Pilots who film indoors and close to people need a small quadcopter that can brush a wall or a door frame without cutting anything or falling. They already own motors, electronics and cameras, and want the bare airframe. The product is a 3-inch ducted FPV quadcopter frame kit, which the buyer equips and repairs with hand tools.

Bare solder joints and radio antennas will lie close to the structure. Use is indoors and in dry weather. A damaged duct must come off without unsoldering anything. The built frame has to fit the recess of a carrying case.

This is a middle-priced product: cost matters, but not above flying well. We are a small maker with our own workshop. Plastics moulders, metalworkers, printing bureaus, sheet and foam converters and fastener wholesalers are all within reach.

| Item | Target or limit |
|---|---|
| Volume | 3,000 kits a year |
| Motor-to-motor diagonal | 159 mm |
| Built frame, bare | at most 250 × 220 × 40 mm |
| Frame mass | at most 200 g |
| Buyer's equipment | 0.4 kg, for some 570 g at take-off |
| Motors | size 1506, 16 g, four M2 screws on a 12 mm circle; 4 N thrust each; 24,000 to 40,000 rpm in flight |
| Propeller | 75 mm, with at least 1 mm tip gap |
| Board stack | 30.5 mm square (M3) or 20 mm square (M2) |
| Video unit | 44 × 38 × 15 mm, 38 mm across the craft, behind the boards |
| Camera | 20 mm wide and high, reaching 10 mm before and behind its M2 side screws; tilt 0 to 30° up |
| Battery | on top, with a strap up to 20 mm wide |
| Bump | 1.5 m/s into a wall, no blade contact |

## Design

**What the frame has to resist**

Four motors pull 16 N against a weight of 0.57 × 9.81 = 5.6 N, so flight loads are small. A bump is harder: 0.57 kg at 1.5 m/s carries 0.64 J, and the propeller has little room before it touches. Vibration matters too, because 24,000 to 40,000 rpm is 400 to 667 Hz.

**Fitting four ducts on a 159 mm diagonal**

A square layout puts the rotors 112.4 mm apart both ways. With a duct and a thin layer of padding reaching 43.15 mm from each axis, that leaves a 26 mm bay, and the video unit is 38 mm wide. The rotors must therefore stand at least 38 + 2 × 43.15 = 124.3 mm apart across. Widening the track brings the front and rear ducts together. Their 93 mm lips meet at a track of 129 mm.

I take 125 mm across, which gives 98.3 mm along and a 38.7 mm bay.

**Two plates, separate ducts**

One moulding could hold all four ducts, but its tool would cover some 218 × 191 mm, and one cracked duct would scrap all four. Separate ducts need a tool for a part 93 mm across, which runs 12,000 times a year.

For the structure, a single 4.5 mm plate has a second moment of area of 4.5³/12 = 7.6 mm⁴ per mm of width. Split into 2.5 and 2 mm plates with 25 mm between them, the same material offers up to 1.11 × 27.25² = 825 mm⁴. The posts bend, so the real gain is smaller, but the gap also houses the boards and the camera.

**Why the gap is 25 mm**

A 20 mm camera tilted by 30° needs 2 × 10 × (cos 30° + sin 30°) = 27.3 mm. Stock 30 mm posts would give that, but the frame would then be 39.95 mm high, with nothing left under the 40 mm limit. I use 25 mm posts and mill a 1.2 mm pocket in each plate where the camera's corners swing, for 27.4 mm in all. The height is 35 mm.

**What the plates are made of**

Both plates and the camera cheeks are carbon laminate, at about 50 GPa, cut by a sheet converter. Its plies lie in four directions, because the spokes do not all point one way. Phenolic cloth laminate would insulate, cost less and save 11 g, but it has only about 7 GPa.

Carbon conducts, so a bare joint that touched a plate could short the battery. Our shop sticks polyimide film, 0.06 mm thick with its glue, to the inner faces of both plates from behind the camera to the tail posts, and seals the window edges there with insulating varnish. Further forward the camera has no room for film, so the buyer covers any joint on the camera's back with a spare piece from the kit's bag.

Carbon also shades antennas. The bag therefore holds two 100 mm nylon cable ties and shrink tube. Each tie is pulled tight round a tail post with its free end pointing aft, and an antenna is shrunk to that end, at least 20 mm behind the plates. The tie bends if it meets a wall. Left straight, it makes the frame some 260 mm long, so for the carrying case the buyer bends each tie sideways behind the foam, where the limit leaves 220 − 199.3 = 20.7 mm. Radio range has to be tried with the buyer's antennas. Film, ties and tube add about 2 g and are not drawn in the model.

Both plates are routed and drilled from sheet. Their many windows would make a press tool costly at 3,000 a year, and routing needs none.

Each motor pad hangs on three spokes, 5 mm wide, 2.5 mm thick and 30.1 mm long. If each spoke acts as a cantilever, 1.33 N × 30.1 mm = 40 N mm on a section of 5.2 mm³ gives 7.7 MPa, far below the laminate's strength of well over 100 MPa.

With both ends held, three spokes give 430 N/mm. An 18 g motor and propeller then resonate near 780 Hz, above the flight band. Phenolic would put this near 290 Hz, which the motors would cross as they spin up. The ring's twist lowers the carbon's figure towards the band, and some 27% less stiffness would bring it down to 667 Hz. Before release this twist must be calculated, the spokes widened if need be, and the gyroscope signal checked in flight.

Pad and spokes cover about 720 mm² of a 4,780 mm² duct, or 15%. Two spokes run to the rim posts and the third runs inboard, where it carries the motor's leads.

**A duct that keeps its distance**

The bore is 78 mm at the foot and opens to 78.5 mm below the inlet, so a 75 mm propeller has a gap of at least 1.5 mm. A 5 mm radius leads air in.

Printing 12,000 ducts a year is slow, and a soft printed duct would give more towards the blade. Thermoforming makes the shell but not the solid screw seats. I choose injection-moulded polycarbonate for its toughness, with a straight pull and 0.6° of draft.

The wall is 1.15 mm and a duct weighs about 13 g. A 2 mm wall would add some 35 g to the kit and take it to about 213 g.

The lip rests on the top plate and the foot stops 0.4 mm above the bottom plate, so the lip always seats first. Two M2.5 screws hold each duct. At 0.08 N m each pulls 0.08/(0.2 × 0.0025) = 160 N, which is 14 MPa under the head. Their heads sit below the lip's crown.

**Foam that meets the wall first**

A strip glued round the outside could peel off. Instead, one solid EVA foam bumper surrounds both ducts of a side and is shut in between the plates. It needs no fastening. It is 25 mm thick, more than our steel-rule dies take, so it is routed.

The foam stands 3 mm proud of the top plate. An estimated 80 N over that stroke absorbs about 80 × 0.003/2 = 0.12 J of the 0.64 J. The other 0.52 J falls on the plate rings and posts; their give must be worked out before release, and the foam widened if a blade could touch.

**The camera between its cheeks**

Two 2 mm laminate cheeks stand 20 mm apart, with tabs in both plates. Their shoulders are 0.1 mm taller than the posts, so the nose screws clamp them. The slots leave play outward, and the camera's side screws draw the cheeks against it.

Friction holds the tilt. A 10 g camera with its centre of mass 5 mm off the screws needs 0.5 N mm. Two screws at 50 N, with friction of 0.2 at 1.5 mm radius, give 30 N mm.

**Bought parts**

These are four 5 × 25 mm M3 standoffs at nose and tail, eight 4 × 25 mm M2.5 standoffs at the rims, and 24 ISO 7380 button-head screws, all 8 mm long. The insulating film, the antenna ties and their shrink tube are bought too. The slim rim posts stand between duct and foam surface. The motors and their bearings are the buyer's. Dry use keeps the carbon from corroding the aluminium posts.

**Leads, assembly and repair**

Each motor's leads pass through a 6 × 2.5 mm way under the duct and foam into the bay. The battery strap passes through openings on both sides of the top plate's central strip.

1. Screw the posts to the bottom plate.
2. Slide the bumpers over the rim posts.
3. Fit motors, boards and the antennas on their ties, then lower in the camera, already screwed to its cheeks.
4. Lay on the top plate and drive the four end screws.
5. Push in the ducts, drive their screws, and fit the propellers.

A drop of cyanoacrylate threadlocker for plastics secures each screw. The anaerobic kind can crack polycarbonate.

A duct lifts out after two screws, past the propeller, because its lead way is open at the foot. Reaching the boards takes all twelve upper screws, with 1.5 and 2 mm hex keys.

**Check against the brief**

| Target | Verdict |
|---|---|
| 3,000 a year, middle price | process suits the volume; not costed |
| Diagonal 159 mm | met: √(125² + 98.3²) = 159 mm |
| 250 × 220 × 40 mm | met: 226 × 199.3 × 35 mm over foam, lips and lower screw heads; the antenna ties stay within 220 mm only when bent sideways behind the foam |
| 200 g | to be weighed, with foam, film and antenna ties: by estimate 178 g; a dense foam adds about 20 g, which leaves only 2 g in hand, so the foam's density must be fixed before ordering |
| 0.4 kg equipment, 4 N a motor | spokes met at 7.7 MPa; whole frame to be tested |
| Motor pattern | met: four M2 holes on a 12 mm circle |
| 24,000 to 40,000 rpm | to be tested for vibration |
| Tip gap 1 mm | met at rest: 1.5 mm at the narrowest, or 1.2 mm after 0.3 mm of play at the screws; moulding error must stay within the 0.2 mm left |
| Board stack | met, both patterns: M3 holes at 30.5 mm, M2 at 20 mm |
| Video unit | met: 65 mm from board screws to tail posts, 25 mm of height, and a 38.7 mm bay, 0.35 mm a side, of which the ducts' stretching of the foam takes up to 0.25 mm |
| Camera tilt 30° | to be tested: only 0.04 mm clear at each plate, less than a milled depth varies, so the pockets must be deeper |
| Strap 20 mm | met, with no slack: the strip's edge is straight for 19.3 mm, then curves outward by 0.05 mm |
| Bump at 1.5 m/s | to be tested |
| Duct off without unsoldering | met: two screws, and the 78 mm bore passes the 75 mm propeller |

Three weak spots remain. The forked nose leaves only 1.3 mm of laminate round its screw holes; a knock there must be calculated, and the prongs widened if too weak. The foam stands less than 10 mm from the camera screws, so a straight driver cannot reach them; changing the tilt takes a ball-end key held at an angle. In a hard knock the duct wall may give about 1 mm, which uses most of the tip gap; if the bump sum agrees, the duct must be stiffened.

design.py (build123d, millimetres) builds the pieces and their assembly, and ends with product, the parts list, where each made piece names the folder of its shop programs. Its other words: bodies: what moves as one, the first standing still; order: each copy with the way it comes from, and how far; carries: the load of its use; yearly: how many are made in a year; spec: the ratings, loads, sizes and flows of such a product; tools: tool points with their payload.

FILE: design.py
"""Ducted 3-inch quadcopter frame kit, sold bare: two plates, four ducts, two bumpers, twelve posts, two camera cheeks.

x runs across, y from the nose to the tail, z up. The buyer's motors, propellers, boards and camera are no part of the kit.
"""
from collections import namedtuple
from math import cos, radians, sin, sqrt, tan

from build123d import *


# Layout
DIAGONAL = 159
TRACK = 125  # between the rotor axes, across
ROTOR_X = TRACK / 2
ROTOR_Y = sqrt(DIAGONAL**2 - TRACK**2) / 2
DUCT_TURN = 30  # a duct's outward line, from the cross axis
ROTORS = [(ROTOR_X, ROTOR_Y, DUCT_TURN), (-ROTOR_X, ROTOR_Y, 180 - DUCT_TURN), (-ROTOR_X, -ROTOR_Y, 180 + DUCT_TURN), (ROTOR_X, -ROTOR_Y, -DUCT_TURN)]
SPOKES = 3  # one runs inboard, the others end at the rim posts
RIM_ANGLES = (-180 / SPOKES, 180 / SPOKES)
RIM_R = 44  # in the middle of the top plate's ring
END_POST_X = 15.25
NOSE_POST_Y = -87.5
TAIL_POST_Y = 84.5
END_POSTS = [(side * END_POST_X, y) for y in (NOSE_POST_Y, TAIL_POST_Y) for side in (-1, 1)]
RIM_POSTS = [(x + RIM_R * cos(radians(turn + a)), y + RIM_R * sin(radians(turn + a))) for x, y, turn in ROTORS for a in RIM_ANGLES]

# Screws: ISO 7380, 8 long, with plain threads that run free, so that the whole torque clamps
# Torques: M3 0.4 N m; M2.5 0.25 N m on the bottom plate, and 0.08 N m on a duct's lip (160 N, 14 MPa under the head).
# A drop of cyanoacrylate threadlocker for plastics secures each; the anaerobic kind would crack the ducts.
Size = namedtuple("Size", "d pitch head_d head_h head_rim socket_af socket_depth")
END_SCREW = Size(3, 0.5, 5.7, 1.65, 0.25, 2, 1.1)
RIM_SCREW = Size(2.5, 0.45, 4.7, 1.4, 0.2, 1.5, 1)  # its hole leaves 1.9 of the top plate's ring on the inside, and 2.15 on the outside
SCREW_L = 8
M3_HOLE = 3.2
RIM_HOLE = 2.7
M2_HOLE = 2.2

# Posts: stock round standoffs, tapped at both ends
POST_D = 5
RIM_POST_D = 4  # in the foam
POST_L = 25  # the gap between the plates
POST_CHAMFER = 0.15
TAP_DEPTH = 7.5

# Plies in four directions. It conducts: both plates carry 0.06 polyimide film on their inner faces, from behind the camera to the tail posts (not drawn).
LAMINATE = "carbon fibre laminate"
BOTTOM_T = 2.5
TOP_T = 2
WAIST_R = 7  # blends the two rings of a side
CORNER_R = 1.2  # the least inside corner
PRONG_R = 2.9
FORK_ANGLE = 35  # the fork's inner flanks, from the long axis
FORK_R = 10.5
FLANK_ANGLE = 10  # the outer flanks of nose and tail
FLANK_Y = 55  # where the flanks end inside the rings
TAIL_R = 3.3
SIDE_SLOT = (16.8, 45.5, 3.2, 26)  # x, y, width, length; takes a tie, and in the top plate lies partly under a duct's lip
CENTRE_WINDOW = (0, 16, 16, 2)  # each window on the long axis: y, width, length, corner
TAIL_SLOT = (74.8, 25, 8.5, 3)

# Top plate
TOP_RING_D = 95
TOP_NOTCH_R = 3  # blends a ring into the nose or tail
TOP_BORE = 81.5  # clears the duct's flare
TOP_WINDOWS = [TAIL_SLOT, (53.6, 21, 20.5, 2), CENTRE_WINDOW, (-44.7, 21, 21, 2), (-63.3, 26.5, 5, 2)]
KITE = [(6, 8.5, 2), (19, 17.7, 2), (19, 32.5, 1.2), (6, 21.5, 2)]  # x, y, corner
DART = [(0, 19.5, 1.5), (13.5, 31.2, 1.2), (-13.5, 31.2, 1.2)]
TOP_OPENING = [(19, 10), (28, 24.5)]  # the strip's edge beside the waist, round which a 20 mm battery strap goes
PAD_HOLES_Y = (35.5, -27)  # M2, for the buyer's accessories

# Bottom plate
BOTTOM_RING_D = 87  # under the foam
BOTTOM_BORE = 79  # its edge stands back under the duct's foot
BOTTOM_NOTCH_R = 6
LUG_D = 7  # under each rim post
LUG_BLEND_R = 4
SPOKE_W = 5
PAD_D = 18.8
PAD_BORE = 5.5  # clears the clip of the motor's shaft
MOTOR_PCD = 12  # 1506 motor, 4 x M2, set so that its leads leave along the inboard spoke
MOTOR_SCREWS = 4
STACKS = [(30.5, M3_HOLE), (20, M2_HOLE)]  # flight controller patterns 30.5 x 30.5 M3 and 20 x 20 M2
BOTTOM_WINDOWS = [TAIL_SLOT, (57, 16.5, 17, 2), CENTRE_WINDOW, (-47, 16.5, 18, 2), (-66.5, 11.5, 12, 1.2)]
WING = [(2, 8.8, 1.2), (21.5, 28.2, 1.2), (2, 23.3, 1.2)]
BOTTOM_OPENING = [(24, 35)]
TIE_HOLE = (11.5, -64)  # for a tie round the camera's lead

# Camera cheek; it is alike at both ends and both edges, and so goes in any way round
CAMERA_W = 20  # digital FPV camera, 20 mm, held by the friction of its two M2 side screws; a 19 mm camera takes two 0.5 washers
CHEEK_T = TOP_T
CHEEK_X = (CAMERA_W + CHEEK_T) / 2
CHEEK_Y = -75
CHEEK_W = 13
CHEEK_NIP = 0.1  # its shoulders stand this much taller than the posts, so that the nose screws clamp it between the plates
CHEEK_H = POST_L + CHEEK_NIP
CHEEK_R = 0.3
PIVOT_PITCH = 7  # a hole near each edge, at half height; the camera hangs in the front one, where a ball-end key gets past the foam
PIVOT_Y = CHEEK_Y - PIVOT_PITCH / 2
TAB_W = 7
TAB_END = POST_L / 2 + TOP_T  # from the cheek's middle; flush with the deck
TAB_LEAD = 0.4
RELIEF_D = 1.6  # at a tab's root and in a mortise's corners
RELIEF_ANGLE = 60  # a mortise's reliefs lie along its sides, so that its ends keep a flat
RELIEF_OVER = 0.05  # past the corner
MORTISE_IN = 0.05  # play toward the camera
MORTISE_OUT = 0.3  # play away from it: the sheet may be 0.2 over, and the camera 0.1
MORTISE_W = MORTISE_IN + CHEEK_T + MORTISE_OUT
MORTISE_L = TAB_W + 0.1
MORTISES = [(side * (CHEEK_X + (MORTISE_OUT - MORTISE_IN) / 2), CHEEK_Y) for side in (-1, 1)]

# Tilt pockets, one in each plate: a camera 20 high that reaches 10 before and behind its screws tilts from 0 to 30 degrees
POCKET_W = CAMERA_W + 0.4
POCKET_L = 9
POCKET_DEPTH = 1.2
POCKET_OFFSET = 3.5
BOTTOM_POCKET_Y = PIVOT_Y + POCKET_OFFSET  # under the camera's rear edge
TOP_POCKET_Y = PIVOT_Y - POCKET_OFFSET  # over its front edge

# Duct, for a 75 mm propeller
BORE = 78
WALL = 1.15
DRAFT = 0.6
FOOT_GAP = 0.4  # so that the lip seats first
FOOT_LEAD = 0.3
DUCT_DROP = POST_L + TOP_T - FOOT_GAP  # from the lip's seat to the foot
LIP_D = 93
LIP_H = 3.8
INLET_R = 5
SEAT_H = 1.5  # under a screw's head
SEAT_D = 6
SEAT_HOLE = RIM_HOLE
SEAT_R = 0.25
EAR_D = 5.8  # carries a seat a little past the lip's edge, for a wall round its hole
BOSS_W = 7.7  # fills the lip's hollow under a seat
BOSS_R = 0.3
SEAT_DRAFT = 2
LEAD_WAY_W = 6  # for a motor's three leads, on the inboard spoke
LEAD_WAY_H = 2.5
LEAD_WAY_DRAFT = 5

# Bumper: solid EVA foam, cut from sheet as thick as the posts are long
BUMPER_D = 101
BUMPER_BORE = BORE + 2 * WALL  # the size of the duct's foot; the taper above it stretches the foam by up to 0.5
BUMPER_WAIST_R = 5
BAY_WEB = 3  # the loop is thinned beside the bay, for a video unit 38 wide
BAY_ARC_R = 200
BUMPER_CORNER_R = 3
BUMPER_LEAD = 1  # for the duct's foot
POST_SLOT_W = 5.2  # open to the bore; its end lies against the post

# Levels: the frame stands on the heads of its lower screws
Z_BOTTOM = END_SCREW.head_h
Z_BAY = Z_BOTTOM + BOTTOM_T
Z_TOP = Z_BAY + POST_L
Z_DECK = Z_TOP + TOP_T


def polar(r, angle):
    return Vector(r * cos(radians(angle)), r * sin(radians(angle)))


def quartered(x, y):
    return [(sx * x, sy * y) for sx in (-1, 1) for sy in (-1, 1)]


def nearest(sketch, points):
    return [sketch.vertices().sort_by_distance((x, y, 0))[0] for x, y in points]


def rounded(corners):
    """A face with straight sides through corners (x, y, radius)."""
    with BuildSketch() as face:
        Polygon(*[(x, y) for x, y, _ in corners], align=None)
        for x, y, radius in corners:
            if radius:
                fillet(nearest(face, [(x, y)]), radius)
    return face.sketch


def four_times(corners):
    """A window and its mirror images about both axes."""
    return [rounded([(sx * x, sy * y, r) for x, y, r in corners]) for sx, sy in quartered(1, 1)]


def apex(centre, radius, first, second):
    """Where two flanks meet that touch a circle at these angles."""
    return Vector(centre) + polar(radius / cos(radians(second - first) / 2), (first + second) / 2)


def waist_offset(diameter, radius):
    """From the line of a side's rotors to the centre of the blend between its two rounds."""
    return sqrt((diameter / 2 + radius) ** 2 - ROTOR_Y**2)


def plate_outline(ring_d, notch_r):
    """A plate's outline: a strip with a forked nose, and four rounds joined in pairs."""
    prong = apex((END_POST_X, NOSE_POST_Y), PRONG_R, FORK_ANGLE - 180, -FLANK_ANGLE)
    tail = apex((END_POST_X, TAIL_POST_Y), TAIL_R, FLANK_ANGLE, 90)
    flare = tan(radians(FLANK_ANGLE))
    flank = [(prong.X, prong.Y, PRONG_R), (prong.X + (-FLANK_Y - prong.Y) * flare, -FLANK_Y, 0), (tail.X + (tail.Y - FLANK_Y) * flare, FLANK_Y, 0), (tail.X, tail.Y, TAIL_R)]
    fork = (0, prong.Y + prong.X / tan(radians(FORK_ANGLE)), FORK_R)
    waist = ROTOR_X + waist_offset(ring_d, WAIST_R)
    notch = Vector(ROTOR_X, ROTOR_Y) + polar(ring_d / 2, 180 - DUCT_TURN)
    with BuildSketch() as outline:
        add(rounded([fork, *flank, *[(-x, y, r) for x, y, r in reversed(flank)]]))
        Polygon((waist, 0), (ROTOR_X, ROTOR_Y), (-ROTOR_X, ROTOR_Y), (-waist, 0), (-ROTOR_X, -ROTOR_Y), (ROTOR_X, -ROTOR_Y), align=None)
        with Locations((waist, 0), (-waist, 0)):
            Circle(WAIST_R, mode=Mode.SUBTRACT)
        with Locations(quartered(ROTOR_X, ROTOR_Y)):
            Circle(ring_d / 2)
        fillet(nearest(outline, quartered(notch.X, notch.Y)), notch_r)
    return outline.sketch


def top_outline():
    return plate_outline(TOP_RING_D, TOP_NOTCH_R)


def bottom_outline():
    with BuildSketch() as outline:
        add(plate_outline(BOTTOM_RING_D, BOTTOM_NOTCH_R))
        with Locations(RIM_POSTS):
            Circle(LUG_D / 2)
        roots = [v for v in outline.vertices() for post in RIM_POSTS if (v.center() - post).length < LUG_D and on_ring(v, BOTTOM_RING_D)]
        fillet(roots, LUG_BLEND_R)
    return outline.sketch


def on_ring(vertex, ring_d):
    return any(abs((vertex.center() - (x, y)).length - ring_d / 2) < 0.01 for x, y, _ in ROTORS)


def side_opening(ring_d, edge):
    """The three-cornered opening between the strip's edge and the two rings of the +x side."""
    waist = ROTOR_X - waist_offset(ring_d, WAIST_R)
    half = [*edge, (ROTOR_X, ROTOR_Y)]
    with BuildSketch() as opening:
        Polygon((waist, 0), *reversed(half), *[(x, -y) for x, y in half], align=None)
        with Locations((waist, 0)):
            Circle(WAIST_R)
        with Locations((ROTOR_X, ROTOR_Y), (ROTOR_X, -ROTOR_Y)):
            Circle(ring_d / 2, mode=Mode.SUBTRACT)
        fillet(opening.vertices().filter_by(lambda v: v.X < edge[-1][0] + CORNER_R), CORNER_R)
    return opening.sketch


def strip_windows(windows):
    """The windows on the long axis, and the four side slots."""
    slot_x, slot_y, slot_w, slot_l = SIDE_SLOT
    with BuildSketch() as cut:
        for y, width, length, corner in windows:
            with Locations((0, y)):
                RectangleRounded(width, length, corner)
        with Locations(quartered(slot_x, slot_y)):
            SlotOverall(slot_l, slot_w, rotation=90)
    return cut.sketch


def mortise():
    """For a cheek's tab, with its corners relieved."""
    inset = polar(RELIEF_D / 2 - RELIEF_OVER, RELIEF_ANGLE)
    with BuildSketch() as slot:
        Rectangle(MORTISE_W, MORTISE_L)
        with Locations(quartered(MORTISE_W / 2 - inset.X, MORTISE_L / 2 - inset.Y)):
            Circle(RELIEF_D / 2)
    return slot.sketch


def mortises():
    with BuildSketch() as slots:
        with Locations(MORTISES):
            add(mortise())
    return slots.sketch


def tilt_pocket(y):
    with BuildSketch() as pocket:
        with Locations((0, y)):
            RectangleRounded(POCKET_W, POCKET_L, CORNER_R)
    return pocket.sketch


def spoke_windows():
    """The three air passages round a motor pad; the inboard spoke lies along -x."""
    with BuildSketch() as windows:
        Circle(BOTTOM_BORE / 2)
        Circle(PAD_D / 2, mode=Mode.SUBTRACT)
        with PolarLocations(0, SPOKES, start_angle=180):
            Rectangle(BOTTOM_BORE, SPOKE_W, align=(Align.MIN, Align.CENTER), mode=Mode.SUBTRACT)
        fillet(windows.vertices().filter_by(lambda v: abs(v.Y) > CORNER_R), CORNER_R)
    return windows.sketch


def rotor_places(z=0):
    return [Location((x, y, z), turn) for x, y, turn in ROTORS]


def make_bottom_plate():
    with BuildPart() as plate:
        with BuildSketch():
            add(bottom_outline())
            add(strip_windows(BOTTOM_WINDOWS), mode=Mode.SUBTRACT)
            with PolarLocations(0, 2):
                add(side_opening(BOTTOM_RING_D, BOTTOM_OPENING), mode=Mode.SUBTRACT)
            add(four_times(WING), mode=Mode.SUBTRACT)
            add(mortises(), mode=Mode.SUBTRACT)
            with Locations(rotor_places()):
                add(spoke_windows(), mode=Mode.SUBTRACT)
        extrude(amount=BOTTOM_T)
        with BuildSketch(Plane.XY.offset(BOTTOM_T)):
            add(tilt_pocket(BOTTOM_POCKET_Y))
        extrude(amount=-POCKET_DEPTH, mode=Mode.SUBTRACT)
        with Locations(rotor_places()):
            Hole(PAD_BORE / 2)
            with PolarLocations(MOTOR_PCD / 2, MOTOR_SCREWS, start_angle=180 / MOTOR_SCREWS):
                Hole(M2_HOLE / 2)
        for pitch, hole in STACKS:
            with GridLocations(pitch, pitch, 2, 2):
                Hole(hole / 2)
        with Locations(*END_POSTS, TIE_HOLE, (-TIE_HOLE[0], TIE_HOLE[1])):
            Hole(M3_HOLE / 2)
        with Locations(RIM_POSTS):
            Hole(RIM_HOLE / 2)
    return plate.part


def make_top_plate():
    with BuildPart() as plate:
        with BuildSketch():
            add(top_outline())
            add(strip_windows(TOP_WINDOWS), mode=Mode.SUBTRACT)
            with PolarLocations(0, 2):
                add(side_opening(TOP_RING_D, TOP_OPENING), mode=Mode.SUBTRACT)
            add([*four_times(KITE), rounded(DART)], mode=Mode.SUBTRACT)
            add(mortises(), mode=Mode.SUBTRACT)
            with Locations(quartered(ROTOR_X, ROTOR_Y)):
                Circle(TOP_BORE / 2, mode=Mode.SUBTRACT)
        extrude(amount=TOP_T)
        extrude(tilt_pocket(TOP_POCKET_Y), amount=POCKET_DEPTH, mode=Mode.SUBTRACT)
        with Locations(END_POSTS):
            Hole(M3_HOLE / 2)
        with Locations(RIM_POSTS):
            Hole(RIM_HOLE / 2)
        with Locations([(0, y) for y in PAD_HOLES_Y]):
            Hole(M2_HOLE / 2)
    return plate.part


def cheek_outline():
    with BuildSketch() as outline:
        RectangleRounded(CHEEK_W, CHEEK_H, CHEEK_R)
        Rectangle(TAB_W, 2 * TAB_END)
        ends = outline.vertices().group_by(Axis.Y)
        chamfer(ends[0] + ends[-1], TAB_LEAD)
        with GridLocations(TAB_W + RELIEF_D, CHEEK_H, 2, 2):
            Circle(RELIEF_D / 2, mode=Mode.SUBTRACT)
    return outline.sketch


def make_camera_cheek():
    """Lies flat: y is its height, and the camera's tilt axis runs along z."""
    with BuildPart() as cheek:
        extrude(cheek_outline(), amount=CHEEK_T)
        with BuildSketch(Plane.YZ) as side_view:
            Rectangle(2 * TAB_END, CHEEK_T, align=(Align.CENTER, Align.MIN))
            chamfer(side_view.vertices(), TAB_LEAD)
        extrude(amount=CHEEK_W, both=True, mode=Mode.INTERSECT)
        with GridLocations(PIVOT_PITCH, 0, 2, 1):
            Hole(M2_HOLE / 2)
    return cheek.part


def duct_face(inset):
    """The air side of the duct's section (inset 0), or the face that far behind it: a taper, the inlet's bell, the rolled edge and a skirt.

    Gives the points at the foot, the bell's start, the crown, the roll's end and the seat, and the two radii."""
    slope = tan(radians(DRAFT))
    bell_z = LIP_H - INLET_R
    crown_r = BORE / 2 + (DUCT_DROP + bell_z) * slope + INLET_R / cos(radians(DRAFT))
    roll_r = LIP_D / 2 - crown_r
    bell = Vector(crown_r, bell_z) + polar(INLET_R - inset, 180 - DRAFT)
    roll = Vector(crown_r, LIP_H - roll_r) + polar(roll_r - inset, 0)
    foot = Vector(bell.X - (bell.Y + DUCT_DROP) * slope, -DUCT_DROP)
    return foot, bell, Vector(crown_r, LIP_H - inset), roll, Vector(roll.X, 0), INLET_R - inset, roll_r - inset


def duct_section(filled=False):
    """The wall's section in (radius, height) from the lip's seat; filled: with the hollow under the lip closed."""
    with BuildSketch() as section:
        with BuildLine():
            ends = []
            for inset in (0, WALL):
                foot, bell, crown, roll, seat, bell_r, roll_r = duct_face(inset)
                Line(foot, bell)
                RadiusArc(bell, crown, bell_r)
                RadiusArc(crown, roll, roll_r)
                Line(roll, seat)
                ends.append((foot, seat))
            for air, back in zip(*ends):
                Line(air, back)
        make_face()
        chamfer(nearest(section, [(foot.X, foot.Y)]), FOOT_LEAD)
        if filled:
            with BuildLine():
                foot, bell, crown, roll, seat, bell_r, roll_r = duct_face(WALL / 2)
                inner = Vector(crown.X - sqrt(bell_r**2 - (LIP_H - INLET_R) ** 2), 0)
                RadiusArc(inner, crown, bell_r)
                RadiusArc(crown, roll, roll_r)
                Polyline(roll, seat, inner)
            make_face()
    return section.sketch


def lead_way(height):
    """The section of the way for a motor's leads, standing on y = 0."""
    with BuildSketch() as way:
        Trapezoid(LEAD_WAY_W, height, 90 - LEAD_WAY_DRAFT, align=(Align.CENTER, Align.MIN))
        fillet(way.vertices().group_by(Axis.Y)[-1], CORNER_R)
    return way.sketch


def screw_seats():
    """The two recesses in the lip that take the screws' heads, open to the outside."""
    with BuildPart() as seats:
        with BuildSketch(Plane.XY.offset(SEAT_H)):
            with Locations([Location(polar(RIM_R + SEAT_D / 2, a), a) for a in RIM_ANGLES]):
                SlotCenterToCenter(SEAT_D, SEAT_D)
        extrude(amount=LIP_H, taper=-SEAT_DRAFT)
        fillet(seats.edges().group_by(Axis.Z)[0], SEAT_R)
    return seats.part


def screw_ears():
    with BuildPart() as ears:
        with BuildSketch():
            with Locations([polar(RIM_R, a) for a in RIM_ANGLES]):
                Circle(EAR_D / 2)
        extrude(amount=SEAT_H, taper=SEAT_DRAFT)
    return ears.part


def make_duct():
    """Its origin lies on the rotor's axis, in the face on which the lip rests."""
    screws = [polar(RIM_R, a) for a in RIM_ANGLES]
    with BuildPart() as duct:
        with BuildSketch(Plane.XZ):
            add(duct_section(filled=True))
        revolve(axis=Axis.Z)
        with BuildSketch():
            with Locations([Location(polar(RIM_R, a), a) for a in RIM_ANGLES]):
                Rectangle(2 * SEAT_D, BOSS_W)
        extrude(amount=2 * LIP_H, taper=-DRAFT, mode=Mode.INTERSECT)
        with BuildSketch(Plane.XZ):
            add(duct_section())
        revolve(axis=Axis.Z)
        flanks = duct.faces().sort_by(SortBy.AREA)[: 2 * len(screws)]
        fillet(flanks.edges().filter_by(lambda e: e.center().Z > BOSS_R / 2), BOSS_R)
        add(screw_seats(), mode=Mode.SUBTRACT)
        add(screw_ears())
        with Locations(screws):
            Hole(SEAT_HOLE / 2)
        with BuildSketch(Plane.YZ):
            with Locations((0, -DUCT_DROP)):
                add(lead_way(LEAD_WAY_H - FOOT_GAP))
        extrude(amount=-LIP_D, mode=Mode.SUBTRACT)
    return duct.part


def bumper_outline():
    """A figure of eight round the two ducts of a side; the bay lies toward -x."""
    waist = waist_offset(BUMPER_D, BUMPER_WAIST_R)
    with BuildSketch() as lobe:
        Circle(BUMPER_D / 2)
        with Locations((BAY_ARC_R - BUMPER_BORE / 2 - BAY_WEB, 0)):
            Circle(BAY_ARC_R, mode=Mode.INTERSECT)
    with BuildSketch() as outline:
        Polygon((waist, 0), (0, ROTOR_Y), (-waist, 0), (0, -ROTOR_Y), align=None)
        with Locations((waist, 0), (-waist, 0)):
            Circle(BUMPER_WAIST_R, mode=Mode.SUBTRACT)
        with Locations((0, ROTOR_Y), (0, -ROTOR_Y)):
            add(lobe.sketch)
        fillet(outline.vertices().filter_by(lambda v: v.X < -BORE / 2), BUMPER_CORNER_R)
    return outline.sketch


def bumper_lobes():
    return [Location((0, y), turn) for x, y, turn in ROTORS if x > 0]


def bumper_bore():
    """The room in a lobe for its duct and its two posts."""
    with BuildSketch() as bore:
        Circle(BUMPER_BORE / 2)
        with Locations([Location(polar(RIM_R + RIM_POST_D / 2 - POST_SLOT_W, a), a) for a in RIM_ANGLES]):
            SlotOverall(2 * POST_SLOT_W, POST_SLOT_W)
    return bore.sketch


def make_bumper():
    with BuildPart() as bumper:
        with BuildSketch():
            add(bumper_outline())
            with Locations(bumper_lobes()):
                add(bumper_bore(), mode=Mode.SUBTRACT)
        extrude(amount=POST_L)
        with Locations([Pos(Z=POST_L) * lobe for lobe in bumper_lobes()]):
            Cone(BUMPER_BORE / 2 - BUMPER_LEAD, BUMPER_BORE / 2 + BUMPER_LEAD, 2 * BUMPER_LEAD, align=(Align.CENTER, Align.CENTER, Align.MAX), mode=Mode.SUBTRACT)
        for lobe in bumper_lobes():
            with BuildSketch(Plane(lobe * Plane.YZ.location)):
                Rectangle(LEAD_WAY_W, LEAD_WAY_H, align=(Align.CENTER, Align.MIN))
            extrude(amount=-BUMPER_D, mode=Mode.SUBTRACT)
    return bumper.part


def standoff(diameter, screw):
    with BuildPart() as post:
        Cylinder(diameter / 2, POST_L, align=(Align.CENTER, Align.CENTER, Align.MIN))
        chamfer(post.edges().filter_by(GeomType.CIRCLE), POST_CHAMFER)
        Hole((screw.d - screw.pitch) / 2)
        with Locations(Plane.XY.offset(POST_L), Plane.YX):
            CounterSinkHole(screw.d / 2, screw.d / 2 + POST_CHAMFER, depth=TAP_DEPTH, counter_sink_angle=90)
    return post.part


def make_post():
    return standoff(POST_D, END_SCREW)


def make_rim_post():
    return standoff(RIM_POST_D, RIM_SCREW)


def button_head(size):
    crown, rim = (size.socket_af * 0.65, size.head_h), (size.head_d / 2, size.head_rim)
    r, lead = size.d / 2, size.pitch / 2
    with BuildPart() as screw:
        with BuildSketch(Plane.XZ):
            with BuildLine():
                Polyline(crown, (0, size.head_h), (0, -SCREW_L), (r - lead, -SCREW_L), (r, lead - SCREW_L), (r, 0), (size.head_d / 2, 0), rim)
                RadiusArc(crown, rim, size.head_d / 2)
            make_face()
        revolve(axis=Axis.Z)
        with BuildSketch(Plane.XY.offset(size.head_h)):
            RegularPolygon(size.socket_af / 2, 6, major_radius=False)
        extrude(amount=-size.socket_depth, mode=Mode.SUBTRACT)
    return screw.part


def make_screw():
    return button_head(END_SCREW)


def make_rim_screw():
    return button_head(RIM_SCREW)


if __name__ == "__main__":
    duct, bumper, cheek = make_duct(), make_bumper(), make_camera_cheek()
    post, rim_post, screw, rim_screw = make_post(), make_rim_post(), make_screw(), make_rim_screw()
    assembly = Compound(children=[
        Location((0, 0, Z_BOTTOM)) * make_bottom_plate(),  # Bottom plate-1
        Location((0, 0, Z_TOP)) * make_top_plate(),  # Top plate-1
        *[place * duct for place in rotor_places(Z_DECK)],  # Duct
        *[Location((side * ROTOR_X, 0, Z_BAY), turn) * bumper for side, turn in ((1, 0), (-1, 180))],  # Bumper
        *[Location((x, y, Z_BAY)) * post for x, y in END_POSTS],  # Post
        *[Location((x, y, Z_BAY)) * rim_post for x, y in RIM_POSTS],  # Rim post
        *[Plane.YZ.shift_origin((0, CHEEK_Y, Z_BAY + POST_L / 2)).offset(side * CHEEK_X - CHEEK_T / 2).location * cheek for side in (-1, 1)],  # Camera cheek
        *[Location((x, y, Z_DECK)) * screw for x, y in END_POSTS],  # Screw
        *[Location((x, y, Z_BOTTOM), (180, 0, 0)) * screw for x, y in END_POSTS],  # Screw
        *[Location((x, y, Z_DECK + SEAT_H)) * rim_screw for x, y in RIM_POSTS],  # Rim screw
        *[Location((x, y, Z_BOTTOM), (180, 0, 0)) * rim_screw for x, y in RIM_POSTS],  # Rim screw
    ])


def tapped_ends(screw):
    return [{"male": False, "d": screw.d, "pitch": screw.pitch, "from": [0, 0, mouth], "to": [0, 0, end]} for mouth, end in ((0, TAP_DEPTH), (POST_L, POST_L - TAP_DEPTH))]


def copies(name, first, last):
    return [f"{name}-{n}" for n in range(first, last + 1)]


PAYLOAD_KG = 0.4  # the buyer's equipment, for some 570 g at take-off
MOTOR_THRUST = 4  # newtons, an estimate for a 1506 motor with a 75 mm propeller
UP, DOWN = [0, 0, 1], [0, 0, -1]
product = {
    "name": "3-inch ducted FPV quadcopter frame kit, 159 mm",
    "yearly": 3000,
    "pieces": {
        "Bottom plate": {"folder": "bottom_plate", "material": LAMINATE, "finish": "#262626 plastic"},
        "Top plate": {"folder": "top_plate", "material": LAMINATE, "finish": "#262626 plastic"},
        "Camera cheek": {"folder": "camera_cheek", "material": LAMINATE, "finish": "#262626 plastic"},
        "Duct": {"folder": "duct", "material": "PC", "finish": "#1b1b1c plastic"},
        "Bumper": {"folder": "bumper", "material": "foam", "finish": "#5c5e53 foam"},  # EVA sponge, under half as heavy as this foam
        "Post": {"bought": "round aluminium standoff 5 x 25, M3 female", "material": "aluminium 6061-T6", "finish": "aluminium", "threads": tapped_ends(END_SCREW)},
        "Rim post": {"bought": "round aluminium standoff 4 x 25, M2.5 female", "material": "aluminium 6061-T6", "finish": "aluminium", "threads": tapped_ends(RIM_SCREW)},
        "Screw": {"bought": "ISO7380 M3x8", "finish": "stainless steel"},
        "Rim screw": {"bought": "ISO7380 M2.5x8", "finish": "stainless steel"},
    },
    # One rigid body. The kit is sold with no motor, camera, board or cable, so it has no joint, drive or supply rail.
    "bodies": {"frame": ["Bottom plate-1"]},
    "tools": [{"on": "Top plate-1", "at": [0, 0, Z_DECK], "payload_kg": PAYLOAD_KG}],
    "carries": [{"on": ["Top plate-1"], "newtons": 4 * MOTOR_THRUST}],
    "spec": {
        "size": [TRACK + BUMPER_D, 2 * ROTOR_Y + BUMPER_D, Z_DECK + LIP_H],
        "grams": 178,  # with 2 for the film and the antenna ties
        "mates": [["Bottom plate-1", "holes 30.5"], ["Bottom plate-1", "holes 20"], ["Bottom plate-1", "PCD 12"]],
        "loads": [{"on": "Bottom plate-1", "newtons": MOTOR_THRUST, "way": UP, "at": list(Vector(x, y, Z_BAY) + polar(MOTOR_PCD / 2, turn))} for x, y, turn in ROTORS],
    },
    "order": [
        {"put": ["Bottom plate-1"]},
        {"put": copies("Post", 1, 4) + copies("Rim post", 1, 8), "from": UP, "travel": 15},
        {"put": copies("Screw", 5, 8) + copies("Rim screw", 9, 16), "from": DOWN, "travel": 12},
        {"put": copies("Bumper", 1, 2), "from": UP, "travel": 30},
        {"put": copies("Camera cheek", 1, 2), "from": UP, "travel": 32},
        {"put": ["Top plate-1"], "from": UP, "travel": 45},
        {"put": copies("Screw", 1, 4), "from": UP, "travel": 60},
        {"put": copies("Duct", 1, 4), "from": UP, "travel": 75},
        {"put": copies("Rim screw", 1, 8), "from": UP, "travel": 90},
    ],
}
